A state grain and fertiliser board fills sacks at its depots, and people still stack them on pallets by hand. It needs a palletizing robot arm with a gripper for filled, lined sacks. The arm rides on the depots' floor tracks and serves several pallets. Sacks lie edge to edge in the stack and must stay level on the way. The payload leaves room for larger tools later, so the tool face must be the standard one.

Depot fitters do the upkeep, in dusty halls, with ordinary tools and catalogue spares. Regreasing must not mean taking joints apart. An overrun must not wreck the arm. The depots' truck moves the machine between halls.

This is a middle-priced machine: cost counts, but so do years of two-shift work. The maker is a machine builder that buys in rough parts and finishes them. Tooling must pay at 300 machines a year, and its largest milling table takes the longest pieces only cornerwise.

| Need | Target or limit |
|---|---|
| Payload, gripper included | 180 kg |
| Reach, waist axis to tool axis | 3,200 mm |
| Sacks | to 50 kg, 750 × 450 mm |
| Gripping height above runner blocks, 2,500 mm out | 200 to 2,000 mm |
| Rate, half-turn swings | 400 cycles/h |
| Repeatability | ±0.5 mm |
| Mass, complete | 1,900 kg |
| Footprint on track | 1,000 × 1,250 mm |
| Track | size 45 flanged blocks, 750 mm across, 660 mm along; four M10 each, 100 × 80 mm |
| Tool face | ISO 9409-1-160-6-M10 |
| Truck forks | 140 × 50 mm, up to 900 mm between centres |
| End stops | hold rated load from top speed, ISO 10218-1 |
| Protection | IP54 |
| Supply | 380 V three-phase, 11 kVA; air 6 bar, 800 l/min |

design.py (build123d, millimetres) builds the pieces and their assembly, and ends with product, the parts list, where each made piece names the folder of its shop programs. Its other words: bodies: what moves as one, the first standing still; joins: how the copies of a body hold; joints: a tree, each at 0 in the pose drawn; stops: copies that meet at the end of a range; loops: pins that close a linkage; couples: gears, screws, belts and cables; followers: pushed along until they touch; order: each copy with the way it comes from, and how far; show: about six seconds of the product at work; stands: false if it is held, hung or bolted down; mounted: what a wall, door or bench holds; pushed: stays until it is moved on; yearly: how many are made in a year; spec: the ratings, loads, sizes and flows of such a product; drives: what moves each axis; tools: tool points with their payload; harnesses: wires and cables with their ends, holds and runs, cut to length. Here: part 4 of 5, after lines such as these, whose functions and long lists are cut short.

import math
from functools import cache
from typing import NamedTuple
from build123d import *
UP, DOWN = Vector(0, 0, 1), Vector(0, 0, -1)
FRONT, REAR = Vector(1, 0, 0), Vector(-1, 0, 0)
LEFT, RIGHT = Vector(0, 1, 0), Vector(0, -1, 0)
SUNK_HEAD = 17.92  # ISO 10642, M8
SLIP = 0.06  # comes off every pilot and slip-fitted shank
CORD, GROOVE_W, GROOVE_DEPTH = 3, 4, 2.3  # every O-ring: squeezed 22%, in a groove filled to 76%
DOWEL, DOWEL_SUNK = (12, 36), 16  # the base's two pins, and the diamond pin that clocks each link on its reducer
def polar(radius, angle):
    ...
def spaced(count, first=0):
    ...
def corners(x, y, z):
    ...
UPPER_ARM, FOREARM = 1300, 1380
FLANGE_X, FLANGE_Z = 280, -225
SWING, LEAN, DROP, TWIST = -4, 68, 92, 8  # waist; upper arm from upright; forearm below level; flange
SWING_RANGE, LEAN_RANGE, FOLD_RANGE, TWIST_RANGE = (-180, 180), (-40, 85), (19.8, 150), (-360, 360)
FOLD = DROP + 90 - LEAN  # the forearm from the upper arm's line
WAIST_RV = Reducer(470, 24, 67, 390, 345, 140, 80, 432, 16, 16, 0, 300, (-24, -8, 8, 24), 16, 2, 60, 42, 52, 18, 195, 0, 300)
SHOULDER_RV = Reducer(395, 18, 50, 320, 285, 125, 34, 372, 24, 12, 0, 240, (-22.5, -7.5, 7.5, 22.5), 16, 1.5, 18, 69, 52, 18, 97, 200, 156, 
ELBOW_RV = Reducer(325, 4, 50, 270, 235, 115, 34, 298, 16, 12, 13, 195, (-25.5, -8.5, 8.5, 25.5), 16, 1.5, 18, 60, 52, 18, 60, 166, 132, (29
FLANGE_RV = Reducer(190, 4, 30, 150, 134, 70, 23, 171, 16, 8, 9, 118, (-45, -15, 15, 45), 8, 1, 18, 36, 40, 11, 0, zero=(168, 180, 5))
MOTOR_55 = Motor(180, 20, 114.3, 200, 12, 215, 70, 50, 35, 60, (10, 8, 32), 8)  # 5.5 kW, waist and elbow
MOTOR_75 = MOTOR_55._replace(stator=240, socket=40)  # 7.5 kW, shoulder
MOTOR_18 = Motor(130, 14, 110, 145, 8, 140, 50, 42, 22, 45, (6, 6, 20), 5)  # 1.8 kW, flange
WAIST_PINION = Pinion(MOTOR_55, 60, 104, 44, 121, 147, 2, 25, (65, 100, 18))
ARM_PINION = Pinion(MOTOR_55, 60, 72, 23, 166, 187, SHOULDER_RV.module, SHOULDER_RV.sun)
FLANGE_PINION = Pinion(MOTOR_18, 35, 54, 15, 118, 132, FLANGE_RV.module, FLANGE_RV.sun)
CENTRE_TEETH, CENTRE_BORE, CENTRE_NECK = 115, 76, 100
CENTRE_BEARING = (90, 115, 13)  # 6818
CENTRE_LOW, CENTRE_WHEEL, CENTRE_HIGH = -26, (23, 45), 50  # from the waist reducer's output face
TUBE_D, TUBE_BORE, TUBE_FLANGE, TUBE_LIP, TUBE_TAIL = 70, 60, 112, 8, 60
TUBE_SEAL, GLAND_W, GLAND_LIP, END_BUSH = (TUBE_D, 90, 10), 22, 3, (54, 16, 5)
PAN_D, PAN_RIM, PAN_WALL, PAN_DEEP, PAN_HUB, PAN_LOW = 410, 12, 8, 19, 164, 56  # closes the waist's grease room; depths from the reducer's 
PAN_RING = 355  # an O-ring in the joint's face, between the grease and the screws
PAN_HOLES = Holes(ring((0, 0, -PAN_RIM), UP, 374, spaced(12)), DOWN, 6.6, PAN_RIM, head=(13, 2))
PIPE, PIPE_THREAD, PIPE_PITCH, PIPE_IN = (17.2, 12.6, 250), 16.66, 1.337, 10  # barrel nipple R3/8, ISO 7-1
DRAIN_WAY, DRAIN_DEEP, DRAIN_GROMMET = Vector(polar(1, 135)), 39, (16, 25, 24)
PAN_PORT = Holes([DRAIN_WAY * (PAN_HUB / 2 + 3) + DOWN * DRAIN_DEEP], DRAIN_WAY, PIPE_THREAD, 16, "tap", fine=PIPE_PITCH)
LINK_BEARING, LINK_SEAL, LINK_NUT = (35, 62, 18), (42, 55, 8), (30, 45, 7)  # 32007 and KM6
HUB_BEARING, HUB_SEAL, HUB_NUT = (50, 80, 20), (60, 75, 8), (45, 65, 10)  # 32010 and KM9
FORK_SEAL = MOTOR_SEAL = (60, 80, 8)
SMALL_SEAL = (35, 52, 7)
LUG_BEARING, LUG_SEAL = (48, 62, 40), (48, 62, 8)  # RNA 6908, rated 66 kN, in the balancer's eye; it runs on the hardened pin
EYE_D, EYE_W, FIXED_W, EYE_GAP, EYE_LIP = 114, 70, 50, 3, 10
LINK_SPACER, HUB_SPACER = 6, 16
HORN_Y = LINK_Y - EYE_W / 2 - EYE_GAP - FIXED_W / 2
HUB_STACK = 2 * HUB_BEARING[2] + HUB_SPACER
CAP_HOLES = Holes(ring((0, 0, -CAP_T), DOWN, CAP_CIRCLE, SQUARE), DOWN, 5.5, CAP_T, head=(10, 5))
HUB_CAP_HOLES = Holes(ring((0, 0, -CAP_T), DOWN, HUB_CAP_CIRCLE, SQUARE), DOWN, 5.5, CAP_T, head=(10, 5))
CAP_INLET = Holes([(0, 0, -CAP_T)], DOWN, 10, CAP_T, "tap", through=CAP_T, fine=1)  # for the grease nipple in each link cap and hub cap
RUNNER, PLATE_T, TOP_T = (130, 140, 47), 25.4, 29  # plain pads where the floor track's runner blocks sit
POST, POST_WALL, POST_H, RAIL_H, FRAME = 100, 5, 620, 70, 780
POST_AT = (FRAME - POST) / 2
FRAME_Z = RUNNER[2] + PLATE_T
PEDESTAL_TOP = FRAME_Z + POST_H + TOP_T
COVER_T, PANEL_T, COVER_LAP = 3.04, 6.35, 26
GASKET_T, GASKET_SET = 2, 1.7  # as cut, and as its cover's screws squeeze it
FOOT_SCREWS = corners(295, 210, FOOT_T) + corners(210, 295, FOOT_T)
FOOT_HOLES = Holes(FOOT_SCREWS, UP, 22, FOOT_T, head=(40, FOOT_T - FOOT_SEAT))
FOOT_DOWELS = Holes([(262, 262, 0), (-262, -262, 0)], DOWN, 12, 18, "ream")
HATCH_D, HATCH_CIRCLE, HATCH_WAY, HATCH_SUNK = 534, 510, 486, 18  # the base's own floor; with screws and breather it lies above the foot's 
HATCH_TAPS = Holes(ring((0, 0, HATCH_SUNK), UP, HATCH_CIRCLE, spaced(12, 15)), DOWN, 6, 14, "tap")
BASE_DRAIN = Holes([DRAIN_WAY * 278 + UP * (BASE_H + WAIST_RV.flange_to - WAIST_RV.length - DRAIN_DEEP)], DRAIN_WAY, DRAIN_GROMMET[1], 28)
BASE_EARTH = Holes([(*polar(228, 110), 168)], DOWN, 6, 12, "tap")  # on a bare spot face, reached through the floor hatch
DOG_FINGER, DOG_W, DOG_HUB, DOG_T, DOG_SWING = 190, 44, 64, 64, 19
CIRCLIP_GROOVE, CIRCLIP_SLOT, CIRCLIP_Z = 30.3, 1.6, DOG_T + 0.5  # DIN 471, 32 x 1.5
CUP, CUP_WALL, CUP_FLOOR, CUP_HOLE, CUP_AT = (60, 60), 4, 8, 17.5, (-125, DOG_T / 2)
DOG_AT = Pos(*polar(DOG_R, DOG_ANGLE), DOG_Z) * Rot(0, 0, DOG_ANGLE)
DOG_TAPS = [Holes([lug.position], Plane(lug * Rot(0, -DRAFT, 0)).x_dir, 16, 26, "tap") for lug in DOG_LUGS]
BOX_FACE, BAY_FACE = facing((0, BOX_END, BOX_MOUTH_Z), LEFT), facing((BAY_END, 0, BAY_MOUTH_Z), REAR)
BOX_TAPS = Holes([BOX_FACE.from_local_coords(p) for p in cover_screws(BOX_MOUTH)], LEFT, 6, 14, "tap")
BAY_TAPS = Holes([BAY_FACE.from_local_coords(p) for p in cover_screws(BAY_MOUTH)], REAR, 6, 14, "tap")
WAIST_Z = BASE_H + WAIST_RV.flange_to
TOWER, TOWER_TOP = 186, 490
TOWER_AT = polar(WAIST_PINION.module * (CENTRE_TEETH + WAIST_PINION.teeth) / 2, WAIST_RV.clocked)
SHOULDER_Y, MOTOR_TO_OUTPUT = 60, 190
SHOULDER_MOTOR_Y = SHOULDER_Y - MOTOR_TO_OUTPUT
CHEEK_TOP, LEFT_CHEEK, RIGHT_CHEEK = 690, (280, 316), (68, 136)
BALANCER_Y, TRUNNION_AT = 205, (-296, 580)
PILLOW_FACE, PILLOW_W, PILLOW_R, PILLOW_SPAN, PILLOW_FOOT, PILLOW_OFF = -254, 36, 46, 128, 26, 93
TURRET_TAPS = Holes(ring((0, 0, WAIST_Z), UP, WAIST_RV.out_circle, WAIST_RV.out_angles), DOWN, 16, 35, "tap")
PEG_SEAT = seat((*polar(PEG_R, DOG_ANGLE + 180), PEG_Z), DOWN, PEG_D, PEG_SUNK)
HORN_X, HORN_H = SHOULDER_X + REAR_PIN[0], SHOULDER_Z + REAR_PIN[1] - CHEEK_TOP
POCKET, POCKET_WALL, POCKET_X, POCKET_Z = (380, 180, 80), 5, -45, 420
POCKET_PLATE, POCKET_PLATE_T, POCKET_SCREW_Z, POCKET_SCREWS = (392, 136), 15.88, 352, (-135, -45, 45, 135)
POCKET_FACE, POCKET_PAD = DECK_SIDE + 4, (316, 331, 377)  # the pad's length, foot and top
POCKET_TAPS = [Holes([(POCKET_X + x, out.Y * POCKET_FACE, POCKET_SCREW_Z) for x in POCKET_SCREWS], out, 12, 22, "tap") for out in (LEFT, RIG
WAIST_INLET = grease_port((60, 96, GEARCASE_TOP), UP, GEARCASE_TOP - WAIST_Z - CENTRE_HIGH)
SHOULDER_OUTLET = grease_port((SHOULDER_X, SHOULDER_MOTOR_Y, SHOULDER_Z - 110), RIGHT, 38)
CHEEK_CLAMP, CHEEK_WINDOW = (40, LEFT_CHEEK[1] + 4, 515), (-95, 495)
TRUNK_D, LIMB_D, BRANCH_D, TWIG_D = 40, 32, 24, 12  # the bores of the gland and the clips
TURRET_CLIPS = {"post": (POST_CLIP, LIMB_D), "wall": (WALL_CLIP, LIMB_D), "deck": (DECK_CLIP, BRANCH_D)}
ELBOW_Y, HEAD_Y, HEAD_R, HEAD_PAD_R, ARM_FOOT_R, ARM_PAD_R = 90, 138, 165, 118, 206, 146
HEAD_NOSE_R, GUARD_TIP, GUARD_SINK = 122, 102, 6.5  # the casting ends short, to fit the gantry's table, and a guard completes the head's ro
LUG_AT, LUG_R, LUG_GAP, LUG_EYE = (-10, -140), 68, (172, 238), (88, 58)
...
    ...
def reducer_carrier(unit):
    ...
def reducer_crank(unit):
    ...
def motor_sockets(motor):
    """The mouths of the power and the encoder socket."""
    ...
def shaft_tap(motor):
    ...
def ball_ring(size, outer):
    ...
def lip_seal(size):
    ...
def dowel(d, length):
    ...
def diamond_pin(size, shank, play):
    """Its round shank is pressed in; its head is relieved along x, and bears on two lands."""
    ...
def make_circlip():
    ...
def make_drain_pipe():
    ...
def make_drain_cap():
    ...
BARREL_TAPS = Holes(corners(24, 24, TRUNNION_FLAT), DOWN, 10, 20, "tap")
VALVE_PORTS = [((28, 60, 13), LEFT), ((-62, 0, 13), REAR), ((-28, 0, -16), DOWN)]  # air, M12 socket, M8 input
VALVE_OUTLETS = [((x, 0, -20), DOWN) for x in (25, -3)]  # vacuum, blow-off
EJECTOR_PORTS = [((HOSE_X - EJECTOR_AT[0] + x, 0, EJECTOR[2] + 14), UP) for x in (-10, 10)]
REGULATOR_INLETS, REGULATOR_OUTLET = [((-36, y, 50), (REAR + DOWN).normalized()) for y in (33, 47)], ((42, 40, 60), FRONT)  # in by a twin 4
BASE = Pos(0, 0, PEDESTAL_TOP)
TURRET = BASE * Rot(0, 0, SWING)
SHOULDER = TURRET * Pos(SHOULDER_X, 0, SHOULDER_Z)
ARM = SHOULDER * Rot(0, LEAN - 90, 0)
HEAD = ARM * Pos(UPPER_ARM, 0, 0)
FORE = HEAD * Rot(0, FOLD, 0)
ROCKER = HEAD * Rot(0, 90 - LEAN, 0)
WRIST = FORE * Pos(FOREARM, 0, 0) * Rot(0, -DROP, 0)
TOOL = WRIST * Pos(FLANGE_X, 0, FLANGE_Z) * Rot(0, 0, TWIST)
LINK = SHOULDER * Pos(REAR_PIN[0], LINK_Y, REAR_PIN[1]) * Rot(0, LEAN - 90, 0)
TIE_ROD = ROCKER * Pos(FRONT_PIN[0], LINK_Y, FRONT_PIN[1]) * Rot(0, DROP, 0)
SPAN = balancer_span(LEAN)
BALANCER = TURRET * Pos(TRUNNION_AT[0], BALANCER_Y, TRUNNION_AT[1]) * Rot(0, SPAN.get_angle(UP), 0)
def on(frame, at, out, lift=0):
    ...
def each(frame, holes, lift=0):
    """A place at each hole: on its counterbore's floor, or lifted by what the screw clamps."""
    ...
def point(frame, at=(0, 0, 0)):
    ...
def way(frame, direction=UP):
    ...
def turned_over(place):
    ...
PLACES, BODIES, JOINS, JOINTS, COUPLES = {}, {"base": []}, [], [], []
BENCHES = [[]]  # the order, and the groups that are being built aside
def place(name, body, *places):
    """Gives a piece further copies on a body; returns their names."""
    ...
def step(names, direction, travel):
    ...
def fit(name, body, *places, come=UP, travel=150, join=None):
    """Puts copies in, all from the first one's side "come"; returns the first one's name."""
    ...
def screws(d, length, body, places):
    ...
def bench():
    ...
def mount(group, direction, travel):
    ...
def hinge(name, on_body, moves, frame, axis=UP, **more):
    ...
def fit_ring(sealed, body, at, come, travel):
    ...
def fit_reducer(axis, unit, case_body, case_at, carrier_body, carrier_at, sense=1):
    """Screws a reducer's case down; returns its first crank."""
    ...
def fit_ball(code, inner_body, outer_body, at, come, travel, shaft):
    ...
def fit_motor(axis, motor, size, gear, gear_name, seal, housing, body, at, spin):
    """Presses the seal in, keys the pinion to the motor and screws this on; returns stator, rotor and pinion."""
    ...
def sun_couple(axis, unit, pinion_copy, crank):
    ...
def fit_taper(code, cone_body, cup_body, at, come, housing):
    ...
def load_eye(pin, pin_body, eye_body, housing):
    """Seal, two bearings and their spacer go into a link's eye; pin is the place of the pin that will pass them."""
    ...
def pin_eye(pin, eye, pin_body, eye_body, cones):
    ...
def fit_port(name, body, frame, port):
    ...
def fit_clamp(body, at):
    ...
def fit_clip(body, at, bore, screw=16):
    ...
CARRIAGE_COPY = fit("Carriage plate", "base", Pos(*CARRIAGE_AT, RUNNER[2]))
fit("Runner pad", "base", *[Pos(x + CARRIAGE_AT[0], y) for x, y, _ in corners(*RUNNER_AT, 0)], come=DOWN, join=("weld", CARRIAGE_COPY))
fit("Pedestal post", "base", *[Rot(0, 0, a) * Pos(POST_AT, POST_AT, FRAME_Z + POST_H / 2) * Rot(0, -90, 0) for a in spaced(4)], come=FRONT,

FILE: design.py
for height in (RAIL_H / 2, POST_H - RAIL_H / 2):
    for k, a in enumerate(spaced(4)):
        fit("Pedestal rail", "base", Rot(0, 0, a) * Pos(0, POST_AT, FRAME_Z + height), come=LEFT, travel=400, join=("weld", f"Pedestal post-{k + 1}", f"Pedestal post-{(k + 1) % 4 + 1}"))
JOINS += [[f"Pedestal rail-{k + 1}", CARRIAGE_COPY, "weld"] for k in range(4)]
# The top plate is welded right round the frame, outside and inside, with a throat of 3.5. With the 120 of each rail's two seams that lie next to it,
# a post has 676 mm of weld, in which the overturning moment at full reach gives a range of 11 MPa, and 20 as the arm starts and stops.
TOP_COPY = fit("Top plate", "base", Pos(0, 0, PEDESTAL_TOP - TOP_T), join=("weld", *[name for k in range(4) for name in (f"Pedestal post-{k + 1}", f"Pedestal rail-{k + 5}")]))
for name, at in zip(("Dowel 12x36", "Diamond pin 12x36"), FOOT_DOWELS.at):  # the round pin places the base, and the diamond pin only clocks it
    fit(name, "base", BASE * Plane(at, x_dir=at, z_dir=UP).location * Pos(0, 0, -TOP_DOWELS.depth), join=("press", TOP_COPY))

# waist
WAIST_OUT = TURRET * Pos(0, 0, WAIST_Z)
CENTRE = WAIST_OUT * Rot(0, 0, WAIST_RV.clocked)
hinge("waist", "base", "turret", WAIST_OUT * Pos(0, 0, -WAIST_RV.length / 2), range=[a - SWING for a in SWING_RANGE])
bench()
fit("Base", "base", BASE)
CUPS = []
for tap in DOG_TAPS:
    CUPS.append(fit("Crush cup", "base", *each(BASE, tap), travel=14))
    screws(16, 30, "base", each(BASE, tap, CUP_FLOOR))
fit("Dog pin", "base", BASE * DOG_AT, travel=120, join=("press", "Base-1"))
fit("Stop dog", "stop dog", BASE * DOG_AT)
hinge("stop dog", "base", "stop dog", BASE * DOG_AT * Pos(0, 0, DOG_T / 2), range=[-DOG_SWING, DOG_SWING])
fit("Circlip", "base", BASE * DOG_AT * Pos(0, 0, CIRCLIP_Z) * Rot(0, 0, 90), travel=20, join=("snap", "Dog pin-1"))
crank = fit_reducer("waist", WAIST_RV, "base", BASE * Pos(0, 0, WAIST_Z), "turret", WAIST_OUT)
bench()
fit("Centre gear", "centre gear", CENTRE)
for z, come in ((CENTRE_LOW - CENTRE_BEARING[2], DOWN), (CENTRE_HIGH, UP)):
    fit_ball(6818, "centre gear", "turret", CENTRE * Pos(0, 0, z), come, 40, "Centre gear-1")
mount("centre gear", list(UP), 100)
hinge("centre gear", "turret", "centre gear", CENTRE)
COUPLES.append({"follows": "centre gear", "drive": "waist crank 1", "ratio": -WAIST_RV.planet / WAIST_RV.sun, "between": ["Centre gear-1", crank]})
bench()
fit("Turret", "turret", TURRET)
TURRET_PEG = fit("Stop peg", "turret", *each(TURRET, PEG_SEAT), travel=60, join=("press", "Turret-1"))
mount("turret", list(UP), 150)
screws(16, 150, "turret", each(TURRET, TURRET_TAPS, WAIST_RV.length - 20))
bench()
TUBE_AT = WAIST_OUT * Pos(0, 0, -WAIST_RV.length)
fit("Cable tube", "turret", TUBE_AT)
for sealed, z in TUBE_RINGS:
    fit_ring(sealed, "turret", TUBE_AT * Pos(0, 0, z), UP, TUBE_LENGTH - z + 15)
mount("cable tube", list(DOWN), 580)
screws(6, 20, "turret", each(TUBE_AT, TUBE_HOLES))
PAN_AT = BASE * Pos(0, 0, WAIST_Z - WAIST_RV.length)
fit(f"O-ring {PAN_RING}x{CORD}", "base", PAN_AT * Pos(0, 0, GROOVE_DEPTH / 2), come=DOWN, travel=200)
bench()
fit("Grease pan", "base", PAN_AT)
fit("Seal 70x90", "base", PAN_AT * Pos(0, 0, -PAN_DEEP - TUBE_SEAL[2] - 1), travel=60, join=("press", "Grease pan-1"))
mount("grease pan", list(DOWN), 220)
screws(6, 20, "base", each(PAN_AT, PAN_HOLES))
fit("Drain grommet", "base", *each(BASE, BASE_DRAIN, -DRAIN_GROMMET[2]), travel=40, join=("press", "Base-1"))
fit("Drain pipe", "base", *each(PAN_AT, PAN_PORT, -PIPE_IN - 2), travel=PIPE[2])
fit("Drain cap", "base", *each(PAN_AT, PAN_PORT, PIPE[2] - 2 * PIPE_IN - 2), travel=20)
mount("waist", list(UP), 150)
for out in (FRONT, LEFT, REAR, RIGHT):
    pair = FOOT_HOLES._replace(at=sorted(FOOT_SCREWS, key=lambda at: out.dot(Vector(at)))[-2:])
    for name, lift in (("Washer M20", 0), ("Screw M20x65", 3)):
        BENCHES[-1].append({"put": place(name, "base", *each(BASE, pair, lift)), "path": [list(UP * 70), list(out * 600)]})
fit_port("Grease nipple", "turret", TURRET, WAIST_INLET)
HOLDS = {name: fit_clip("turret", TURRET * at, bore) for name, (at, bore) in TURRET_CLIPS.items()}
WAIST_MOTOR_AT = on(TURRET, (*TOWER_AT, TOWER_TOP), DOWN) * Rot(0, 0, 90)
WAIST_DRIVE = fit_motor("waist", MOTOR_55, "5.5", WAIST_PINION, "Waist pinion", MOTOR_SEAL, "Turret-1", "turret", WAIST_MOTOR_AT,
                        turned_over(TURRET * Pos(*TOWER_AT, TOWER_TOP) * Rot(0, 0, WAIST_RV.clocked)))
COUPLES.append({"follows": "waist rotor", "drive": "centre gear", "ratio": CENTRE_TEETH / WAIST_PINION.teeth, "between": [WAIST_DRIVE[2], "Centre gear-1"]})
HORN_AT = TURRET * Pos(HORN_X, HORN_Y, CHEEK_TOP)
fit("Horn", "turret", HORN_AT)
screws(12, 45, "turret", each(HORN_AT, HORN_HOLES))
for out, taps in zip((LEFT, RIGHT), POCKET_TAPS):
    bench()
    backing = fit("Pocket plate", "turret", TURRET * Plane((POCKET_X, out.Y * POCKET_FACE, POCKET_Z - 22), x_dir=REAR * out.Y, z_dir=out).location)
    fit("Fork pocket", "turret", TURRET * Pos(POCKET_X, out.Y * (POCKET_FACE + POCKET_PLATE_T + POCKET[1] / 2), POCKET_Z), come=out, join=("weld", backing))
    mount(f"fork pocket {backing[-1]}", way(TURRET, out), 100)
    screws(12, 35, "turret", each(TURRET, taps, POCKET_PLATE_T))

# shoulder
SHOULDER_OUT = on(ARM, (0, SHOULDER_Y, 0), LEFT)
hinge("shoulder", "turret", "upper arm", SHOULDER_OUT * Pos(0, 0, -SHOULDER_RV.length / 2), range=[a - LEAN for a in LEAN_RANGE], after={"elbow": 0})
crank = fit_reducer("shoulder", SHOULDER_RV, "turret", on(SHOULDER, (0, SHOULDER_Y, 0), LEFT), "upper arm", SHOULDER_OUT)
bench()
fit("Upper arm", "upper arm", ARM)
BENCHES[-1].append({"put": place("Grease nipple", "upper arm", *each(ARM, SHOULDER_INLET)), "path": [way(ARM, LEFT * 40), way(ARM, REAR * 300)]})
for stop, name, cup in ((SHOULDER_STOP, "Shoulder cup", SHOULDER_CUP), (ELBOW_STOP, "Elbow cup", ELBOW_CUP)):
    fit("Stop block", "upper arm", ARM * stop, come=RIGHT)
    screws(16, 130, "upper arm", each(ARM * stop, STOP_HOLES))
    for at in (each(ARM * stop, p, -p.depth)[0] for p in CUP_SEATS):
        copy = fit(name, "upper arm", at, travel=20)
        fit("Screw M8x16", "upper arm", at * Pos(0, 0, ARM_CUP_FLOOR), travel=cup.length + 20)
        fit("Buffer", "upper arm", at * Pos(0, 0, cup.length), travel=BUFFER[1] + 10, join=("press", copy))
mount("upper arm", way(ARM, LEFT), 24)
screws(16, 70, "upper arm", each(ARM, ARM_FOOT_HOLES))
SHOULDER_MOTOR_AT = on(SHOULDER, (0, SHOULDER_MOTOR_Y, 0), LEFT) * Rot(0, 0, 90)
SHOULDER_DRIVE = fit_motor("shoulder", MOTOR_75, "7.5", ARM_PINION, "Arm pinion", MOTOR_SEAL, "Turret-1", "turret", SHOULDER_MOTOR_AT, SHOULDER_OUT * Pos(0, 0, -MOTOR_TO_OUTPUT) * Rot(0, 0, SHOULDER_RV.clocked))
sun_couple("shoulder", SHOULDER_RV, SHOULDER_DRIVE[2], crank)

# balancer, fitted before it is charged
bench()
step(place("Balancer barrel", "balancer", BALANCER) + place("Balancer rod", "balancer rod", BALANCER * Pos(0, 0, SPAN.length)), None, 0)
ROD_END = BALANCER * Pos(0, 0, SPAN.length)
fit("Needle bearing", "balancer rod", on(ROD_END, (0, 0, 0), LEFT, -LUG_BEARING[2] / 2), travel=60, join=("press", "Balancer rod-1"))
for out in (LEFT, RIGHT):  # lips outward, so that old grease can leave
    fit("Seal 48x62", "balancer rod", on(ROD_END, (0, 0, 0), out, LUG_EYE[1] / 2 - LUG_SEAL[2]), travel=20, join=("press", "Balancer rod-1"))
TRUNNION = BALANCER * Plane.ZX.location
fit("Trunnion", "balancer", TRUNNION, come=REAR)
screws(10, 75, "balancer", each(TRUNNION, TRUNNION_HOLES))
PILLOWS = [TURRET * Plane((TRUNNION_AT[0], BALANCER_Y + out.Y * PILLOW_OFF, TRUNNION_AT[1]), x_dir=DOWN * out.Y, z_dir=out).location for out in (LEFT, RIGHT)]
for at in PILLOWS:
    bench()
    block = fit("Pillow block", "turret", at)
    fit("Trunnion bush", "turret", at * Pos(0, 0, -BUSH[2] / 2), travel=50, join=("press", block))
    mount(f"pillow {block[-1]}", way(at), 60)
mount("balancer", way(BALANCER, DOWN), 700)
screws(12, 50, "turret", [head for at in PILLOWS for head in each(at, PILLOW_HOLES)])
LUG_PIN_AT = on(ARM, LUG_MOUNT[0].at[0], RIGHT)
fit("Balancer pin", "upper arm", LUG_PIN_AT, come=DOWN, travel=180)
screws(5, 16, "upper arm", each(LUG_PIN_AT, CAP_HOLES))
hinge("trunnion", "turret", "balancer", BALANCER, LEFT)
JOINTS.append({"name": "balancer stroke", "type": "slide", "on": "balancer", "moves": "balancer rod", "at": point(BALANCER, (0, 0, BARREL_END - 20)), "axis": way(BALANCER)})

# elbow
ELBOW_OUT = on(HEAD, (0, ELBOW_Y, 0), LEFT)
# The controller also keeps the forearm from 20 degrees above level to 110 below, and the gripper off the pedestal; the range is the joint's own
hinge("elbow", "upper arm", "forearm", ELBOW_OUT * Pos(0, 0, -ELBOW_RV.length / 2), range=[a - FOLD for a in FOLD_RANGE])
bench()
fit("Forearm", "forearm", FORE)
HOLDS["forearm tip"] = fit_clip("forearm", FORE * FORE_CLIP, BRANCH_D)
crank = fit_reducer("elbow", ELBOW_RV, "forearm", on(FORE, (0, ELBOW_Y, 0), LEFT), "upper arm", ELBOW_OUT, sense=-1)
mount("forearm", way(ARM, RIGHT), 200)
screws(16, 60, "upper arm", each(ARM, ARM_HEAD_HOLES))
fit("Head guard", "upper arm", ARM * NOSE, come=(FRONT + UP).normalized(), travel=130)
for holes in GUARD_HOLES:
    fit("Countersunk screw", "upper arm", *each(ARM * NOSE, holes, (SUNK_HEAD - holes.d) / 2 - GUARD_SINK), travel=70)
ELBOW_MOTOR_AT = on(FORE, (0, ELBOW_MOTOR_Y, 0), LEFT)
ELBOW_DRIVE = fit_motor("elbow", MOTOR_55, "5.5", ARM_PINION, "Arm pinion", MOTOR_SEAL, "Forearm-1", "forearm", ELBOW_MOTOR_AT, ELBOW_OUT * Pos(0, 0, -MOTOR_TO_OUTPUT) * Rot(0, 0, ELBOW_RV.clocked))
sun_couple("elbow", ELBOW_RV, ELBOW_DRIVE[2], crank)

# rocker
STUB = on(HEAD, (0, HEAD_Y, 0), LEFT)
fit("Elbow stub", "upper arm", STUB)
screws(10, 35, "upper arm", each(STUB, STUB_HOLES))
bench()
fit("Rocker", "rocker", ROCKER)
fit("Seal 60x75", "rocker", on(ROCKER, (0, ROCKER_BACK + 1 + HUB_SEAL[2], 0), RIGHT), join=("press", "Rocker-1"))
mount("rocker", way(ARM, LEFT), 150)
SPACER_AT = on(HEAD, (0, ROCKER_LIP + HUB_BEARING[2], 0), LEFT)
JOINS.append([fit_taper(32010, "upper arm", "rocker", turned_over(SPACER_AT), DOWN, "Rocker-1"), "Elbow stub-1", "press"])
fit("Hub spacer", "upper arm", SPACER_AT)
JOINS.append([fit_taper(32010, "upper arm", "rocker", SPACER_AT * Pos(0, 0, HUB_SPACER), UP, "Rocker-1"), "Elbow stub-1", "press"])
fit("Lock nut KM9", "upper arm", on(HEAD, (0, ROCKER_LIP + HUB_STACK, 0), LEFT), travel=40)
fit("Shim 70x80", "rocker", on(ROCKER, (0, ROCKER_LIP + HUB_STACK, 0), LEFT), travel=40)
ROCKER_CAP = on(ROCKER, (0, ROCKER_FACE, 0), RIGHT)
fit("Hub cap", "rocker", ROCKER_CAP, come=DOWN, travel=40)
screws(5, 16, "rocker", each(ROCKER_CAP, HUB_CAP_HOLES))
fit_port("Grease nipple", "rocker", ROCKER_CAP, CAP_INLET)
hinge("rocker", "upper arm", "rocker", SPACER_AT)

# wrist and tool flange
FLANGE_OUT = turned_over(TOOL * Pos(0, 0, FLANGE_T))
hinge("wrist pivot", "forearm", "wrist", WRIST, LEFT)
hinge("flange", "wrist", "flange", FLANGE_OUT * Pos(0, 0, -FLANGE_RV.length / 2), range=[a + TWIST for a in TWIST_RANGE])
bench()
fit("Wrist", "wrist", WRIST)
crank = fit_reducer("flange", FLANGE_RV, "wrist", on(WRIST, (FLANGE_X, 0, FLANGE_OUT_Z), DOWN), "flange", FLANGE_OUT)
bench()
fit("Tool flange", "flange", TOOL)
fit("Diamond pin 10x22", "flange", *[TOOL * Plane(at + DOWN * FLANGE_DOWELS.depth, x_dir=(at.X, at.Y, 0), z_dir=UP).location for at in FLANGE_DOWELS.at], travel=30, join=("press", "Tool flange-1"))
fit("Dowel 10x22", "flange", TOOL * Pos(TOOL_DOWEL.at[0]) * Pos(0, 0, -12), come=DOWN, travel=30, join=("press", "Tool flange-1"))
mount("tool flange", list(DOWN), 150)
screws(8, 25, "flange", each(TOOL, FLANGE_HOLES))
FLANGE_MOTOR_AT = on(WRIST, (FLANGE_X, 0, FLANGE_MOTOR_Z), DOWN) * Rot(0, 0, 90)
FLANGE_DRIVE = fit_motor("flange", MOTOR_18, "1.8", FLANGE_PINION, "Flange pinion", SMALL_SEAL, "Wrist-1", "wrist", FLANGE_MOTOR_AT, FLANGE_OUT * Pos(0, 0, FLANGE_OUT_Z - FLANGE_MOTOR_Z))
sun_couple("flange", FLANGE_RV, FLANGE_DRIVE[2], crank)
mount("wrist", way(WRIST, FRONT), 200)
SHAFT_AT = on(WRIST, (0, 0, 0), LEFT)
fit("Wrist shaft", "forearm", SHAFT_AT, come=DOWN, travel=220)
fit("Hub spacer", "forearm", SHAFT_AT * Pos(0, 0, FORE_EYE_W / 2), travel=80)
for out in (LEFT, RIGHT):
    fit("Seal 60x80", "wrist", on(WRIST, out * (FORK_IN + 1 + FORK_SEAL[2]), -out), come=DOWN, travel=80, join=("press", "Wrist-1"))
    JOINS.append([fit_taper(32010, "forearm", "wrist", on(WRIST, out * (FORE_EYE_W / 2 + HUB_SPACER), out), UP, "Wrist-1"), "Wrist shaft-1", "press"])
    if out == LEFT:
        fit("Lock nut KM9", "forearm", SHAFT_AT * Pos(0, 0, WRIST_SHAFT_HALF), travel=40)
    fit("Shim 70x80", "wrist", on(WRIST, out * WRIST_SHAFT_HALF, out), travel=40)
    cap = on(WRIST, out * FORK_OUT, -out)
    fit("Hub cap", "wrist", cap, come=DOWN, travel=40)
    screws(5, 16, "wrist", each(cap, HUB_CAP_HOLES))
    fit_port("Grease nipple", "wrist", cap, CAP_INLET)

# the two levelling links; each pin comes from the side of the horn or rocker that holds it
PIN_OFF = EYE_W / 2 + EYE_GAP + FIXED_W
EYES = [(on(LINK, (0, -PIN_OFF, 0), LEFT), "turret", "bowed link"), (on(LINK, (UPPER_ARM, PIN_OFF, 0), RIGHT), "rocker", "bowed link"),
        (on(TIE_ROD, (0, PIN_OFF, 0), RIGHT), "rocker", "rod"), (on(TIE_ROD, (FOREARM, -PIN_OFF, 0), LEFT), "wrist", "rod")]
PINS = [on(HORN_AT, HORN_EYE[0].at[0], LEFT), on(ROCKER, ROCKER_EYES[0].at[0], RIGHT), on(ROCKER, ROCKER_EYES[2].at[0], RIGHT), on(WRIST, WRIST_EYE[0].at[0], LEFT)]
bench()
fit("Bowed link", "bowed link", LINK)
CONES = [load_eye(*eye, "Bowed link-1") for eye in EYES[:2]]
mount("bowed link", way(LINK), 300)
bench()

fit("Straight link", "rod", TIE_ROD)
CONES += [load_eye(*eye, "Straight link-1") for eye in EYES[2:]]
mount("rod", way(TIE_ROD), 300)
for pin, eye, cones in zip(PINS, EYES, CONES):
    pin_eye(pin, *eye, cones)
hinge("link foot", "turret", "bowed link", LINK, LEFT)
hinge("rod head", "rocker", "rod", TIE_ROD, LEFT)

# grease ports and conduit clamps
for inlet in (("upper arm", ARM, ELBOW_INLET), ("upper arm", LUG_PIN_AT, PIN_INLET), ("wrist", WRIST, FLANGE_INLET)):
    fit_port("Grease nipple", *inlet)
for outlet in (("turret", TURRET, SHOULDER_OUTLET), ("forearm", FORE, ELBOW_OUTLET), ("flange", TOOL, FLANGE_OUTLET)):
    fit_port("Drain plug", *outlet)
HOLDS |= {"cheek": fit_clamp("turret", on(TURRET, CHEEK_CLAMP, LEFT)), "arm low": fit_clamp("upper arm", on(ARM, ARM_CLAMPS[0], LEFT)),
          "arm high": fit_clamp("upper arm", on(ARM, ARM_CLAMPS[1], LEFT)), "rocker": fit_clamp("rocker", on(ROCKER, ROCKER_CLAMP, UP) * Rot(0, 0, -90)),
          "forearm root": fit_clamp("forearm", FORE * FORE_CLAMP), "wrist": fit_clip("wrist", WRIST * WRIST_CLIP, BRANCH_D)}

# valves on the wrist
SHELF = WRIST * BRACKET_AT
fit("Valve bracket", "wrist", SHELF, come=FRONT)
screws(8, 20, "wrist", each(SHELF, BRACKET_HOLES))
HOSE_HOLD = fit_clip("wrist", SHELF * HOSE_CLIP, LIMB_D, screw=12)
VALVES = SHELF * Pos(VALVE_X, 0, BRACKET_H)
fit("Valve terminal", "wrist", VALVES, travel=40)
screws(4, 30, "wrist", each(SHELF, VALVE_TAPS, VALVE[2]))
REGULATOR = on(WRIST, REGULATOR_AT, RIGHT)
fit("Regulator", "wrist", REGULATOR)
screws(6, 16, "wrist", each(WRIST, REGULATOR_TAPS, 4))

# gripper
bench()
fit("Gripper top", "flange", TOOL * Pos(0, 0, -GRIP_T))
HOLDS["gripper"] = fit_clip("flange", TOOL * GRIP_CLIP, LIMB_D)
mount("gripper top", list(DOWN), 80)
screws(10, 30, "flange", each(TOOL, TOOL_TAPS, GRIP_T))
bench()
DECK, SUCTION = TOOL * Pos(0, 0, DECK_Z), TOOL * Pos(0, 0, SUCTION_Z)
fit("Gripper deck", "flange", DECK)
fit("Gripper post", "flange", *[DECK * Pos(at) for at in corners(*GRIP_POST_AT, GRIP_T)])
screws(8, 30, "flange", [on(DECK, (*at, 0), DOWN) for at in POST_SCREWS])
fit("Gripper leg", "flange", *[SUCTION * Pos(*at, GRIP_T) for at in LEG_SCREWS], come=DOWN)
screws(8, 30, "flange", [DECK * Pos(*at, GRIP_T) for at in LEG_SCREWS])
bench()
fit("Suction plate", "flange", SUCTION)
EJECTOR_PLACE = SUCTION * Pos(*EJECTOR_AT, GRIP_T)
fit(f"O-ring {EJECTOR_RING}x{CORD}", "flange", EJECTOR_PLACE * Pos(0, 0, GROOVE_DEPTH / 2), travel=20)
fit("Ejector", "flange", EJECTOR_PLACE)
screws(6, 20, "flange", each(SUCTION, EJECTOR_TAPS, 8))
SWITCH_PLACE = SUCTION * Pos(*SWITCH_AT, GRIP_T)
fit("Vacuum switch", "flange", SWITCH_PLACE, travel=20)
fit("Suction screen", "flange", *[SUCTION * Pos(0, 0, -SCREEN_T) * Rot(0, 0, a) for a in spaced(2)], come=DOWN)
screws(4, 10, "flange", [on(SUCTION, (*at, -SCREEN_T), DOWN) for at in SCREEN_SCREWS])
layer = "Suction plate-1"
for k in range(FOAM_LAYERS):
    layer = fit("Foam seal", "flange", SUCTION * Pos(0, 0, -(k + 1) * FOAM_T), come=DOWN, join=("glue", layer))
fit("Foam fence", "flange", *[SUCTION * Pos(0, s * FENCE_Y, -FENCE_T) for s in (1, -1)], come=DOWN)
screws(6, 25, "flange", each(SUCTION, FENCE_HOLES))
mount("suction plate", list(DOWN), 100)
screws(8, 30, "flange", [on(SUCTION, (*at, 0), DOWN) for at in LEG_SCREWS])
mount("gripper", list(DOWN), 25)
screws(8, 30, "flange", [TOOL * Pos(*at) for at in POST_SCREWS])

# connector plate, battery cover and floor hatch
PANEL, LID = (BASE * face.location * Pos(0, 0, GASKET_SET) for face in (BOX_FACE, BAY_FACE))
BASE_EARTH_SCREW = fit("Earth screw", "base", *each(BASE, BASE_EARTH), travel=25)
fit("Connector gasket", "base", BASE * BOX_FACE.location)
bench()
fit("Connector plate", "base", PANEL)
TONGUE_AT = PANEL * Pos(0, TONGUE_DROP, -TONGUE[1] / 2) * Rot(90, 0, 0)
fit("Harness tongue", "base", TONGUE_AT, join=("weld", "Connector plate-1"))
for name, (at, bore) in zip(("base", "battery"), TONGUE_CLIPS):
    HOLDS[name] = fit_clip("base", TONGUE_AT * at, bore, screw=12)
fit("Power socket", "base", PANEL * Pos(*SOCKET_AT[0], PANEL_T))
fit("Signal socket", "base", PANEL * Pos(*SOCKET_AT[1], PANEL_T))
screws(4, 10, "base", each(PANEL, SOCKET_TAPS, 5))
fit("Air inlet", "base", *each(PANEL, AIR_TAP))
EARTH_SCREW = fit("Earth screw", "base", on(PANEL, (*EARTH_AT, 0), DOWN), travel=25)
mount("connector plate", way(PANEL), 260)
screws(6, 20, "base", each(BASE, BOX_TAPS, GASKET_SET + PANEL_T))
# a split gland closes the cable tube, and the harness hangs from it; a split bush guards the tube's foot
GLAND = fit("Cable gland", "turret", TUBE_AT * Pos(0, 0, TUBE_LENGTH), travel=40, join=("press", "Cable tube-1"))
HOLDS["tube head"] = {"by": GLAND, "after": GLAND, "at": point(TUBE_AT, (0, 0, TUBE_LENGTH + (GLAND_LIP - GLAND_W) / 2)), "along": list(UP)}
BENCHES[-1].append({"put": place("End bush", "turret", TUBE_AT * Pos(0, 0, -TUBE_TAIL)), "path": [list(DOWN * 350), list(FRONT * 800)]})
JOINS.append(["End bush-1", "Cable tube-1", "press"])
fit("Battery gasket", "base", BASE * BAY_FACE.location)
bench()
fit("Battery cover", "base", LID)
BOARD_AT = turned_over(LID) * Pos(0, 0, STANDOFF_H)
fit("Standoff", "base", *[turned_over(LID) * Pos(at) for at in corners(*BOARD_SCREWS, 0)], travel=20)
fit("Battery board", "base", BOARD_AT, travel=30)
screws(3, 6, "base", [BOARD_AT * Pos(at) for at in corners(*BOARD_SCREWS, BOARD_T)])
mount("battery cover", way(LID), 80)
screws(6, 16, "base", each(BASE, BAY_TAPS, GASKET_SET + COVER_T))
LEDGE = on(BASE, (0, 0, HATCH_SUNK), DOWN)
for name, spots in (("Hatch gasket", [LEDGE]), ("Floor hatch", [LEDGE * Pos(0, 0, GASKET_SET)]), ("Screw M6x16", each(BASE, HATCH_TAPS, GASKET_SET + COVER_T))):
    BENCHES[-1].append({"put": place(name, "base", *spots), "path": [list(DOWN * 250), list(FRONT * 800)]})
fit_port("Breather", "base", LEDGE * Pos(0, 0, GASKET_SET), BREATHER_TAP)


# ================================================================ wiring
# The cabinet, which is left out, feeds the base's two sockets and its two air inlets; it holds the fuses, and its stop circuit cuts the drives and drops the brakes.
#   400 V from one servo drive an axis, power socket: waist 21 A, shoulder 26 A, elbow 21 A, flange 8 A at rated torque, each by its motor cable;
#     without end, with 180 kg at full reach: shoulder 21 A and elbow 16 A; over a cycle, waist 14 A and flange 5 A
#   earth, power socket: to each motor's frame, and so to the casting that it stands on, and by pins of their own to the connector plate and the base;
#     the base's bare foot earths the pedestal. Each cable's screen goes from its plug's shell to a pin of its own
#   24 V from each drive's brake output, power socket: 1 A, by two cores of that motor cable
#   5 V, 0.15 A from each drive's encoder input, signal socket: by one unbroken cable to that encoder, with its serial pair; the longest loses 0.2 V
#   3.6 V, 0.1 mA from the board's cells: to twin-wire contacts of the signal socket, and on to each encoder's turn counter in that encoder's cable
#   24 V, 0.3 A from the cabinet's I/O, signal socket: by the valve cable to the two valves, the pressure switch and the gripper's vacuum switch
#   air at 6 bar, 630 l/min: by twin hoses, thin enough to twist in the waist, which lose 0.7 bar on the way to the regulator; then valves and ejector.
#     The vacuum valve is open without current, so that a stop doesn't drop the sack;
#     the ejector's non-return valve shuts if the air fails, and the controller lifts only while HELD is on.
#     The blow-off line is shut at both ends, by its 2/2 valve and by a check valve in the ejector that opens at 1 bar
def led(frame, *points):
    return [point(frame, at) for at in points]


def plug(copy, by, frame, at, out, exit=None):
    return {"on": copy, "by": by, "at": point(frame, at), "out": way(frame, out), **({"exit": exit} if exit else {})}


def covered(cover, *via):
    return {"via": list(via), "cover": cover}


def hose(start, end, size=(12, 9)):
    return {"kind": "yellow PU hose {}x{}".format(*size), "d": size[0], "from": start, "to": end}


def cable(kind, d, start, end, cores, pins, far_pins):
    """Cores (net, colour, amps), and their pins at each end."""
    return {"kind": kind, "d": d, "from": start, "to": end, "cores": [[net, str(a), str(b), colour, amps] for (net, colour, amps), a, b in zip(cores, pins, far_pins)]}


INSIDE_PANEL = PANEL_T - 18
ENDS = {name: {**plug("Connector plate-1", f"heavy-duty {pins}", PANEL, (*at, INSIDE_PANEL), DOWN), "drawn": f"{name.capitalize()} socket-1", "amps": amps, "mm2": mm2, "keyed": "coding pins"}
        for name, at, pins, amps, mm2 in zip(("power", "signal"), SOCKET_AT, (30, 64), (40, 10), (6, 1.5))}
ENDS |= {**{f"air {k}": plug(f"Air inlet-{k}", "fitting", PANEL, (*at, INSIDE_PANEL), DOWN) for k, at in enumerate(AIR_INLETS_AT, 1)},
         "earth": {**plug(EARTH_SCREW, "ring M6", PANEL, (*EARTH_AT, 0), LEFT), "row": way(PANEL, DOWN)},
         "base earth": {**plug(BASE_EARTH_SCREW, "ring M6", BASE, BASE_EARTH.at[0], LEFT), "row": list(DOWN)},
         "jackets": {"by": "strip", "body": "turret", "at": point(TUBE_AT, (0, 0, TUBE_LENGTH - GLAND_W - 4)), "along": list(UP)},
         "board": {"board": "Battery board-1", "ref": "J1"},
         **{f"regulator {k}": plug("Regulator-1", "fitting", REGULATOR, *port) for k, port in enumerate(REGULATOR_INLETS, 1)},
         "valves": plug("Valve terminal-1", "M12 8", VALVES, *VALVE_PORTS[1])}
CORE_COLOURS = ["white", "brown", "green", "yellow", "grey", "pink", "blue", "red"]
VALVE_CORES = list(zip(("+24V", "0V", "VACUUM", "BLOW", "PRESSURE", "HELD"), CORE_COLOURS, (0.05, 0.3, 0.13, 0.13, 0.01, 0.01)))
AXIS_PINS = 7  # of each socket: six cores and the screen
MOTOR_PINS = {23: (1, 4, 3, 2, "A", "B", "shell"), 40: ("U", "V", "W", "PE", "+", "-", "shell")}  # U, V, W, earth, brake and screen on the usual M23 and M40 power inserts
ENCODER_PINS, SENSOR_PINS = (1, 2, 3, 4, 5, 6, "shell"), (1, 3, 4)  # the sensor's as IEC 60947-5-2: +24 V, 0 V, output
CABLES = [cable("6x0.14 robot cable", 4.5, "signal", "valves", VALVE_CORES, range(4 * AXIS_PINS + 1, 5 * AXIS_PINS), range(1, 7)),
          *[hose(f"air {k}", f"regulator {k}", (8, 6)) for k in (1, 2)],
          {"kind": "8x0.25 cable", "d": 6, "from": "board", "to": "signal",
           "cores": [[net, str(k + 1), str(k // 2 * AXIS_PINS + 5 + k % 2), colour, 0.001] for k, (net, colour) in enumerate(zip(BATTERY_NETS, CORE_COLOURS))]}]
WIRES = [["PE", f"power.{4 * AXIS_PINS + k}", f"{end}.1", "6 mm2 green-yellow"] for k, end in enumerate(("earth", "base earth"), 1)]
for k, (axis, motor, at, drive, exit, mm2, d, amps) in enumerate((
        ("waist", MOTOR_55, WAIST_MOTOR_AT, WAIST_DRIVE, way(TURRET, FRONT), 4, 14.2, 14), ("shoulder", MOTOR_75, SHOULDER_MOTOR_AT, SHOULDER_DRIVE, None, 6, 16.6, 21),
        ("elbow", MOTOR_55, ELBOW_MOTOR_AT, ELBOW_DRIVE, None, 4, 14.2, 16), ("flange", MOTOR_18, FLANGE_MOTOR_AT, FLANGE_DRIVE, way(WRIST, REAR), 1, 8.8, 5)), 1):
    power, feedback = motor_sockets(motor)
    ENDS[f"{axis} motor"] = plug(drive[0], f"M{motor.socket} 8", at, power, FRONT, exit)
    ENDS[f"{axis} encoder"] = plug(drive[0].replace("stator", "encoder"), "M17 8", at, feedback, FRONT, exit)
    phases = [(f"U{k}", "brown", amps), (f"V{k}", "black", amps), (f"W{k}", "grey", amps), ("PE", "green-yellow", 0)]
    thin = [(f"BRAKE{k}+", "red", 1), (f"BRAKE{k}-", "white", 1), (f"MOTOR SCREEN{k}", "clear", 0)]
    pairs = [(f"ENC{k} +5V", "red 0.25 mm2", 0.15), (f"ENC{k} GND", "black 0.25 mm2", 0.15), (f"SD{k}+", "blue", 0.02), (f"SD{k}-", "violet", 0.02),
             ("VBAT", "orange", 0.001), ("GND", "white", 0.001), (f"SCREEN{k}", "clear", 0)]
    pins = range((k - 1) * AXIS_PINS + 1, k * AXIS_PINS + 1)
    WIRES += [[net, f"power.{pin}", f"jackets.{pin}", f"{size} mm2 flex 600 V {colour}", current] for pin, size, (net, colour, current) in zip(pins, [mm2] * 4 + [0.75] * 3, phases + thin)]
    CABLES += [cable(f"6x{mm2} screened robot cable", d, "jackets", f"{axis} motor", phases + [(net, f"{colour} 0.75 mm2", current) for net, colour, current in thin], pins, MOTOR_PINS[motor.socket]),
               cable("6x0.14 screened robot cable, twisted pairs", 5, "signal", f"{axis} encoder", pairs, pins, ENCODER_PINS)]

CONDUIT = "conduit 32"
RUNS = [
    # in the base
    ["power", 200, "base"],
    ["power", 175, *led(BASE, (-30, 495, 90), (-95, 520, 92)), "earth"],
    ["air 1", 190, "base"],
    ["air 2", 195, "base"],
    covered("ties", "signal", 210, "base"),
    ["base", 235, *led(BASE, (-35, 410, 80)), "battery"],
    ["battery", 195, *led(BASE, (-95, 290, 110), (-85, 290, 160)), "base earth"],
    ["battery", 480, *led(BASE, (-140, 220, 110), (-225, 110, 120), (-255, 55, 100)), "board"],
    # The waist's turn twists the harness as it hangs in the tube, which it fills by a quarter, clear of the hatch: 757 mm are free, 400 of them on the axis.
    # The motor cables' jackets end under the gland, and their fine-stranded cores go on loose.
    ["base", 757, *led(BASE, (35, 220, 62), (16, 100, 52), (4, 26, 80), (0, 0, 150), (0, 0, 400)), "jackets", 17, "tube head"],
    covered("braid", "tube head", 187, "wall"),
    covered("braid", "tube head", 440, *led(TURRET, (8, 20, 596), (34, 74, 618), (68, 140, 566), (60, 174, 490), (12, 186, 458)), "post"),
    ["wall", 190, *led(TURRET, (-2, -174, 655), (-55, -198, 664)), "waist motor"],
    ["wall", 285, *led(TURRET, (5, -170, 700), (-30, -160, 785)), "waist encoder"],
    covered("braid", "wall", 400, *led(TURRET, (10, -185, 630), (5, -222, 560), (10, -228, 480), (50, -238, 412)), "deck"),
    ["deck", 248, *led(TURRET, (205, -303, 408), (268, -329, 465)), "shoulder motor"],
    ["deck", 380, *led(TURRET, (205, -340, 425), (275, -450, 530)), "shoulder encoder"],
    # round the shoulder, along the upper arm and over the elbow
    covered("braid", "post", 390, *led(TURRET, (-105, 215, 464), (-125, 275, 484), (-95, 340, 504), (-35, 356, 514)), "cheek"),
    covered(CONDUIT, "cheek", 720, *led(TURRET, (250, 365, 500), (420, 355, 700)), "arm low"),
    covered(CONDUIT, "arm low", 622, "arm high"),
    covered(CONDUIT, "arm high", 1270, *led(ROCKER, (-150, 390, -110), (20, 600, -170), (130, 700, -80), (190, 600, 150), (200, 400, 270)), "rocker"),
    covered(CONDUIT, "rocker", 940, *led(ROCKER, (190, 20, 300), (135, -150, 250), (125, -175, 80), (135, -145, -70)), "forearm root"),
    ["forearm root", 355, *led(FORE, (300, -145, 10), (320, -210, 0), (270, -272, 0)), "elbow motor"],
    ["forearm root", 510, *led(FORE, (315, -170, 25), (305, -320, 15), (220, -405, 0)), "elbow encoder"],
    # through the forearm and across the wrist pivot
    covered("sleeve", "forearm root", 1100, *led(FORE, (300, -90, 10), (370, -35, 0), (500, 0, -10), (850, 0, -20), (1000, 0, -58), (1090, 8, -98), (1170, 25, -92)), "forearm tip"),
    covered("sleeve", "forearm tip", 460, *led(WRIST, (-88, -105, 70), (-60, -155, -30), (20, -142, -78)), "wrist"),
    ["wrist", 85, "regulator 1"],
    ["wrist", 87, "regulator 2"],
    ["wrist", 200, *led(WRIST, (160, -135, -5), (215, -140, 34)), "flange motor"],
    ["wrist", 290, *led(WRIST, (165, -124, 20), (195, -108, 115)), "flange encoder"],
    ["wrist", 495, *led(WRIST, (150, -122, 20), (180, -100, 170), (265, -58, 226), (330, -90, 230)), "valves"],
]
COIL_TIES = {f"turn {k}": (BRACKET_OUT + x, 0, BRACKET_H + z) for k, (x, z) in enumerate(((2, 4), (6, -BRACKET_T / 2), (2, -BRACKET_T - 4)), 1)}  # spare hose hangs from the bracket's tip


def coil(tie, radius, bulge):
    x, _, z = COIL_TIES[tie]
    return led(SHELF, *[(x + bulge * math.sin(math.radians(a / 2)), -polar(radius, a)[1], z - radius + polar(radius, a)[0]) for a in spaced(8)[1:]])

HARNESSES = [
    {"name": "Arm", "after": "@connector plate", "ends": ENDS, "runs": RUNS, "cables": CABLES, "wires": WIRES,
     "holds": {name: hold for name, hold in HOLDS.items() if name != "gripper"}},
    {"name": "Valve air", "cables": [hose("regulator", "valves")],
     "ends": {"regulator": plug("Regulator-1", "fitting", REGULATOR, *REGULATOR_OUTLET), "valves": plug("Valve terminal-1", "fitting", VALVES, *VALVE_PORTS[0])},
     "holds": {name: {"tie": "Valve bracket-1", "at": point(SHELF, at), "along": way(SHELF, RIGHT)} for name, at in COIL_TIES.items()},
     "runs": [["regulator", 645, *led(SHELF, (85, 5, 5), (180, 110, 50), (245, 140, 165), (256, 90, 255)), "turn 1"], ["turn 1", 820, *coil("turn 1", 130, 20), "turn 2"], ["turn 2", 660, *coil("turn 2", 105, 0), "turn 3"],
              ["turn 3", 785, *led(SHELF, (252, -90, 200), (235, -60, 70), (215, 60, 45), (190, 165, 140), (172, 150, 255)), "valves"]]},
    {"name": "Gripper", "cables": [hose("vacuum valve", "vacuum", (10, 7.5)), hose("blow valve", "blow", (8, 5.5)),
                                   cable("3x0.25 robot cable", 4.4, "input", "switch", [("+24V", "brown", 0.03), ("0V", "blue", 0.03), ("HELD", "black", 0.01)], SENSOR_PINS, SENSOR_PINS)],
     "ends": {**{f"{job} valve": plug("Valve terminal-1", "fitting", VALVES, *port) for job, port in zip(("vacuum", "blow"), VALVE_OUTLETS)},
              **{job: plug("Ejector-1", "fitting", EJECTOR_PLACE, *port) for job, port in zip(("vacuum", "blow"), EJECTOR_PORTS)},
              "input": plug("Valve terminal-1", "M8 3", VALVES, *VALVE_PORTS[2]), "switch": plug("Vacuum switch-1", "M8 3", SWITCH_PLACE, (0, 0, SWITCH_H), UP)},
     "holds": {"gripper": HOLDS["gripper"], "bracket": HOSE_HOLD},
     "runs": [*[[end, length, *led(SHELF, (x, 40, 150)), "bracket"] for end, length, x in (("vacuum valve", 275, 96), ("blow valve", 260, 82), ("input", 220, 70))],
              covered("white conduit 23", "bracket", 1800, *led(WRIST, (420, -130, 320), (425, -320, 395), (470, -540, 295), (445, -655, -24), (355, -400, -190)), "gripper"),
              *[["gripper", length, *led(TOOL, (HOSE_X + x, -20, 28), (HOSE_X + x, y, -10), (HOSE_X + x, below, DECK_Z + 6)), end]
                for end, length, x, y, below in (("vacuum", 315, -7, 15, EJECTOR_AT[1]), ("blow", 320, 7, 15, EJECTOR_AT[1]), ("switch", 335, 0, 26, SWITCH_AT[1]))]]},
]

# ================================================================ pieces
ORANGE, CREAM, BLACK = "#f47a20 paint", "#d9d7cb paint", "black paint"
IRON, A356, S235, S355, C45 = "ductile iron", "aluminium A356", "mild steel S235", "structural steel S355", "steel C45"
CRMO, GEAR_STEEL, AL6061 = "alloy steel 42CrMo4", "case-hardening steel 16MnCr5", "aluminium 6061-T6"


def thread(male, d, pitch, start, end):
    return {"male": male, "d": d, "pitch": pitch, "from": list(start), "to": list(end)}


def stud(d, pitch, start, end):
    return [thread(True, d, pitch, (0, 0, start), (0, 0, end))]


def taps_of(holes):
    return [thread(False, holes.d, holes.pitch, at, Vector(at) - holes.out * holes.depth) for at in holes.at]


def bought(name, material, finish, grams, threads=None):
    return {"bought": name, "material": material, "finish": finish, "grams": grams, **({"threads": threads} if threads else {})}


MADE = {
    (IRON, ORANGE): ["Base", "Turret", "Horn", "Upper arm", "Rocker", "Bowed link"],
    (A356, ORANGE): ["Forearm", "Wrist", "Straight link", "Head guard"],
    (A356, "aluminium"): ["Grease pan"],
    (S355, ORANGE): ["Pillow block"],
    (CRMO, ORANGE): ["Stop block"],
    (S235, ORANGE): ["Connector plate", "Harness tongue", "Battery cover", "Valve bracket", "Floor hatch"],
    (S235, CREAM): ["Carriage plate", "Runner pad", "Pedestal post", "Pedestal rail"],
    (S235, "blackened steel"): ["Crush cup", "Shoulder cup", "Elbow cup"],
    (S355, CREAM): ["Top plate"],
    (S235, "zinc steel"): ["Suction screen"],
    (S235, BLACK): ["Pocket plate"],
    (S355, BLACK): ["Fork pocket"],
    (C45, ORANGE): ["Trunnion", "Hub cap"],
    (C45, "blackened steel"): ["Link cap", "Link spacer", "Hub spacer", "Cable tube", "Tool flange", "Stop dog"],
    (CRMO, "blackened steel"): ["Link pin", "Elbow stub", "Wrist shaft", "Stop peg", "Dog pin"],
    (GEAR_STEEL, ORANGE): ["Balancer pin"],
    (GEAR_STEEL, "steel"): ["Centre gear", "Waist pinion", "Arm pinion", "Flange pinion"],
    (AL6061, "aluminium"): ["Gripper top", "Gripper deck", "Suction plate", "Gripper post", "Gripper leg", "Foam fence"],
    ("rubber NBR", "black rubber"): ["Connector gasket", "Battery gasket", "Hatch gasket"],
    ("foam", "grey foam"): ["Foam seal"],
    ("FR4", "green plastic"): ["Battery board"],
}
PIECES = {name: {"folder": name.lower().replace(" ", "_"), "material": material, "finish": finish} for (material, finish), names in MADE.items() for name in names}
PIECES.update({name: {"bought": name.replace("Screw", "ISO4762") + " 12.9"} for name in PLACES if name.startswith("Screw")})
PIECES.update({name: {"bought": name.replace("O-ring", "ORING"), "material": "rubber NBR"} for name in PLACES if name.startswith("O-ring")})
# Each reducer's case, carrier and cranks weigh what their steel weighs: 134, 84, 56 and 11 kg a unit.
for axis, unit, label, grams in (("Waist", WAIST_RV, "hollow, 4900 N m", (46700, 82500, 1500)), ("Shoulder", SHOULDER_RV, "7000 N m", (41700, 36000, 2100)),
                                 ("Elbow", ELBOW_RV, "4900 N m", (29000, 22700, 1500)), ("Flange", FLANGE_RV, "780 N m", (6200, 4000, 160))):
    unit_name = f"cycloidal reducer {unit.flange} mm, {label}, with main bearings and output seal"
    PIECES[f"{axis} reducer case"] = bought(unit_name, C45, ORANGE, grams[0], taps_of(PAN_TAPS) if unit is WAIST_RV else None)
    PIECES[f"{axis} reducer carrier"] = bought(unit_name, C45, "steel", grams[1], taps_of(carrier_taps(unit)))
    PIECES[f"{axis} reducer crank"] = bought(unit_name, GEAR_STEEL, "steel", grams[2])
for size, motor, torque, grams in (("5.5", MOTOR_55, 35, (16500, 8500, 5000, 500)), ("7.5", MOTOR_75, 48, (20500, 10500, 5000, 500)), ("1.8", MOTOR_18, 11.5, (6000, 2600, 1900, 300))):
    unit_name = f"AC servo motor {size} kW 400 V, {torque} N m at 1500 rpm, 3000 rpm at most, frame {motor.frame}, with 24 V brake and absolute encoder"
    unit_name += ", power socket M{} (U {}, V {}, W {}, earth {}, brake {} and {})".format(motor.socket, *MOTOR_PINS[motor.socket])
    for part, mass in zip(("stator", "rotor", "brake", "encoder"), grams):
        PIECES[f"Servo {size} {part}"] = bought(unit_name, C45, "steel" if part == "rotor" else BLACK, mass, taps_of(shaft_tap(motor)) if part == "rotor" else None)
for code, size, grams in ((32007, LINK_BEARING, (150, 75)), (32010, HUB_BEARING, (250, 120))):
    for part, mass in zip(("cone", "cup"), grams):
        PIECES[f"Bearing {code} {part}"] = bought("taper roller bearing {}, {} x {} x {}".format(code, *size), "bearing steel 100Cr6", "steel", mass)
for size in (LINK_SEAL, HUB_SEAL, MOTOR_SEAL, SMALL_SEAL, LUG_SEAL, TUBE_SEAL):
    PIECES[f"Seal {size[0]}x{size[1]}"] = bought("rotary shaft seal {} x {} x {}, type A, FKM".format(*size), "rubber FKM", "black rubber", size[1] // 3)
PIECES.update({
    "Bearing 6818 inner": bought("deep groove ball bearing 6818 C3, 90 x 115 x 13", "bearing steel 100Cr6", "steel", 140),
    "Bearing 6818 outer": bought("deep groove ball bearing 6818 C3, 90 x 115 x 13", "bearing steel 100Cr6", "steel", 140),
    "Bearing 6013 inner": bought("deep groove ball bearing 6013-2RZ C3, 65 x 100 x 18, sealed and greased for life", "bearing steel 100Cr6", "steel", 210),
    "Bearing 6013 outer": bought("deep groove ball bearing 6013-2RZ C3, 65 x 100 x 18, sealed and greased for life", "bearing steel 100Cr6", "steel", 230),
    "Balancer barrel": bought("counterbalance gas spring cylinder, 30 kN, stroke 200", C45, BLACK, 13000, taps_of(BARREL_TAPS)),
    "Balancer rod": bought("counterbalance gas spring cylinder, 30 kN, stroke 200", C45, "chrome", 9000),
    "Needle bearing": bought("needle roller bearing RNA 6908, two rows, without inner ring, 48 x 62 x 40", "bearing steel 100Cr6", "steel", 260),
    "Trunnion bush": bought("wrapped plain bush 40 x 44 x 30, PTFE lined", "phosphor bronze", "bronze", 60),
    "Lock nut KM6": bought("self-locking bearing nut KM6, M30x1.5", C45, "steel", 45, [thread(False, LINK_NUT[0], 1.5, (0, 0, 0), (0, 0, LINK_NUT[2]))]),
    "Lock nut KM9": bought("self-locking bearing nut KM9, M45x1.5", C45, "steel", 120, [thread(False, HUB_NUT[0], 1.5, (0, 0, 0), (0, 0, HUB_NUT[2]))]),
    "Key 10x8": bought("parallel key DIN 6885 A 10 x 8 x 32", C45, "steel", 19),
    "Key 6x6": bought("parallel key DIN 6885 A 6 x 6 x 20", C45, "steel", 5),
    "Shim 50x62": bought("laminated shim ring 50 x 62 x 1, peeled to set the bearings' preload", "steel", "steel", 8),
    "Shim 70x80": bought("laminated shim ring 70 x 80 x 1, peeled to set the bearings' preload", "steel", "steel", 9),
    "Sealing ring 8": bought("flat sealing ring DIN 7603 8 x 12 x 1, copper", "copper", "copper", 0.54),
    "Sealing ring 5": bought("flat sealing ring DIN 7603 5 x 9 x 1, copper", "copper", "copper", 0.38),
    "Screw M8x16": {"bought": "ISO4762 M8x16 12.9 with thread lock"},
    "Countersunk screw": {"bought": "ISO10642 M8x60"},
    "Washer M20": {"bought": "ISO7089 M20"},
    "Dowel 12x36": {"bought": "ISO2338 12x36"},
    "Diamond pin 12x36": bought("diamond locating pin 12 x 36, hardened and ground, shank 12 p6 x 16, head 11.94", "bearing steel 100Cr6", "steel", 24),
    "Diamond pin 10x22": bought("diamond locating pin 10 x 22, hardened and ground, shank 10 p6 x 9, head 9.9", "bearing steel 100Cr6", "steel", 10),
    "Dowel 10x22": {"bought": "ISO2338 10x22"},
    "Circlip": bought("shaft circlip DIN 471 32 x 1.5, groove 30.3 x 1.6", "spring steel", "blackened steel", 3.5),
    "Earth screw": bought("earth terminal screw with captive toothed lock washer, thread M6", "zinc steel", "zinc steel", 5, stud(6, 1, 0, -6)),
    "Buffer": bought("polyurethane push-on buffer cap 60 x 40, vented, bore 48.8 for a 50 mm tube end, 90 Shore A", "TPU", "#e6c77a plastic", 44),
    "Drain pipe": bought("barrel nipple EN 10241, R3/8 x 250, galvanised", "zinc steel", "zinc steel", 210, stud(PIPE_THREAD, PIPE_PITCH, PIPE_IN + 4, 0) + stud(PIPE_THREAD, PIPE_PITCH, PIPE[2] - PIPE_IN - 4, PIPE[2])),
    "Drain cap": bought("hexagon pipe cap Rp3/8, galvanised", "zinc steel", "zinc steel", 35, [thread(False, PIPE_THREAD, PIPE_PITCH, (0, 0, 0), (0, 0, PIPE_IN + 4))]),
    "Drain grommet": bought("rubber sealing sleeve 16 x 25 x 24, for a 3/8 pipe through a wall", "rubber NBR", "black rubber", 9),
    "End bush": bought("split conduit end bush with rounded mouth, for a 60 mm bore", "PA6", "black plastic", 15),
    "Cable gland": bought("split expanding cable gland for a 60 mm bore, IP65, with a hole for each of 9 cables and 2 hoses", "rubber EPDM", "black rubber", 110),
    "Breather": bought("breather drain plug M10x1, IP66", "brass", "nickel", 16, stud(10, 1, 0, -3)),
    "Vacuum switch": bought("electronic vacuum switch 24 V, PNP, 0 to -1 bar, M10x1, M8 socket (1 +24 V, 3 0 V, 4 output)", "stainless steel 304", "steel", 45, stud(10, 1, 0, -8)),
    "Grease nipple": bought("cone-head grease nipple with M10x1 thread", "zinc steel", "zinc steel", 6, stud(10, 1, 0, -5.5)),
    "Drain plug": bought("screw plug DIN908 M10x1, steel, hexagon socket 5", S235, "zinc steel", 7, stud(10, 1, 0, -8)),
    "Conduit clamp": bought("hinged conduit clamp, 43 mm, two screws", "PA6", "dark grey plastic", 70),
    "Power socket": bought("heavy-duty connector, bulkhead socket 24 B, modular, 500 V: 18 crimp contacts of 40 A for motors and earth, 12 of 16 A for brakes and screens", "aluminium A380", "grey paint", 300),
    "Signal socket": bought("heavy-duty connector, bulkhead socket 24 B, 64 crimp contacts, 250 V 10 A, coded", "aluminium A380", "grey paint", 280),
    "Air inlet": bought("bulkhead push-in fitting for 8 mm hose, M16x1", "brass", "nickel", 30, stud(16, 1, 0, -18)),
    "Standoff": bought("hexagon standoff M3 x 10, male and female", "brass", "brass", 2, stud(3, 0.5, 0, -3) + [thread(False, 3, 0.5, (0, 0, STANDOFF_H), (0, 0, STANDOFF_H - 7))]),
    "Valve terminal": bought("valve terminal, ported from below: solenoid valves 24 V 3 W, 1200 l/min (vacuum 3/2 normally open; blow-off 2/2 normally shut, without exhaust), pressure switch, M8 input, M12 socket, push-in fittings", AL6061, "aluminium", 850),
    **{f"Cable clip {bore}": bought(f"hinged harness clip, {bore} mm, two screws", "PA6", "black plastic", bore) for bore in (LIMB_D, BRANCH_D, TWIG_D)},
    "Regulator": bought("air filter regulator G3/8 with gauge, bracket and push-in fittings", "aluminium A380", BLACK, 420),
    "Ejector": bought("multistage vacuum ejector, draws 2200 l/min on 630 l/min of air, with dust filter, non-return valve, 1 bar check valve in the blow-off port, silencer, gauge and push-in fittings", AL6061, "aluminium", 1900),
})


def copies(name, piece):
    return [at * piece for at in PLACES[name]]


if __name__ == "__main__":
    assembly = Compound(children=[
        *copies("Carriage plate", make_carriage_plate()),  # Carriage plate
        *copies("Runner pad", make_runner_pad()),  # Runner pad
        *copies("Pedestal post", make_pedestal_post()),  # Pedestal post
        *copies("Pedestal rail", make_pedestal_rail()),  # Pedestal rail
        *copies("Top plate", make_top_plate()),  # Top plate
        *copies("Dowel 12x36", dowel(*DOWEL)),  # Dowel 12x36
        *copies("Base", make_base()),  # Base
        *copies("Stop dog", make_stop_dog()),  # Stop dog
        *copies("Dog pin", make_dog_pin()),  # Dog pin
        *copies("Circlip", make_circlip()),  # Circlip
        *copies("Waist reducer case", reducer_case(WAIST_RV)),  # Waist reducer case
        *copies("Waist reducer carrier", reducer_carrier(WAIST_RV)),  # Waist reducer carrier
        *copies("Waist reducer crank", reducer_crank(WAIST_RV)),  # Waist reducer crank
        *copies("Diamond pin 12x36", diamond_pin(DOWEL, DOWEL_SUNK, SLIP)),  # Diamond pin 12x36
        *copies("Diamond pin 10x22", diamond_pin(FLANGE_PIN, FLANGE_DOWELS.depth, FLANGE_PIN_PLAY)),  # Diamond pin 10x22
        *copies("Centre gear", make_centre_gear()),  # Centre gear
        *copies("Bearing 6818 inner", ball_ring(CENTRE_BEARING, False)),  # Bearing 6818 inner
        *copies("Bearing 6818 outer", ball_ring(CENTRE_BEARING, True)),  # Bearing 6818 outer
        *copies("Turret", make_turret()),  # Turret
        *copies("Cable tube", make_cable_tube()),  # Cable tube
        *copies("Grease pan", make_grease_pan()),  # Grease pan
        *copies("Seal 70x90", lip_seal(TUBE_SEAL)),  # Seal 70x90
        *copies("Drain grommet", lathe_piece(tube_profile(*DRAIN_GROMMET))),  # Drain grommet
        *copies("Drain pipe", make_drain_pipe()),  # Drain pipe
        *copies("Drain cap", make_drain_cap()),  # Drain cap
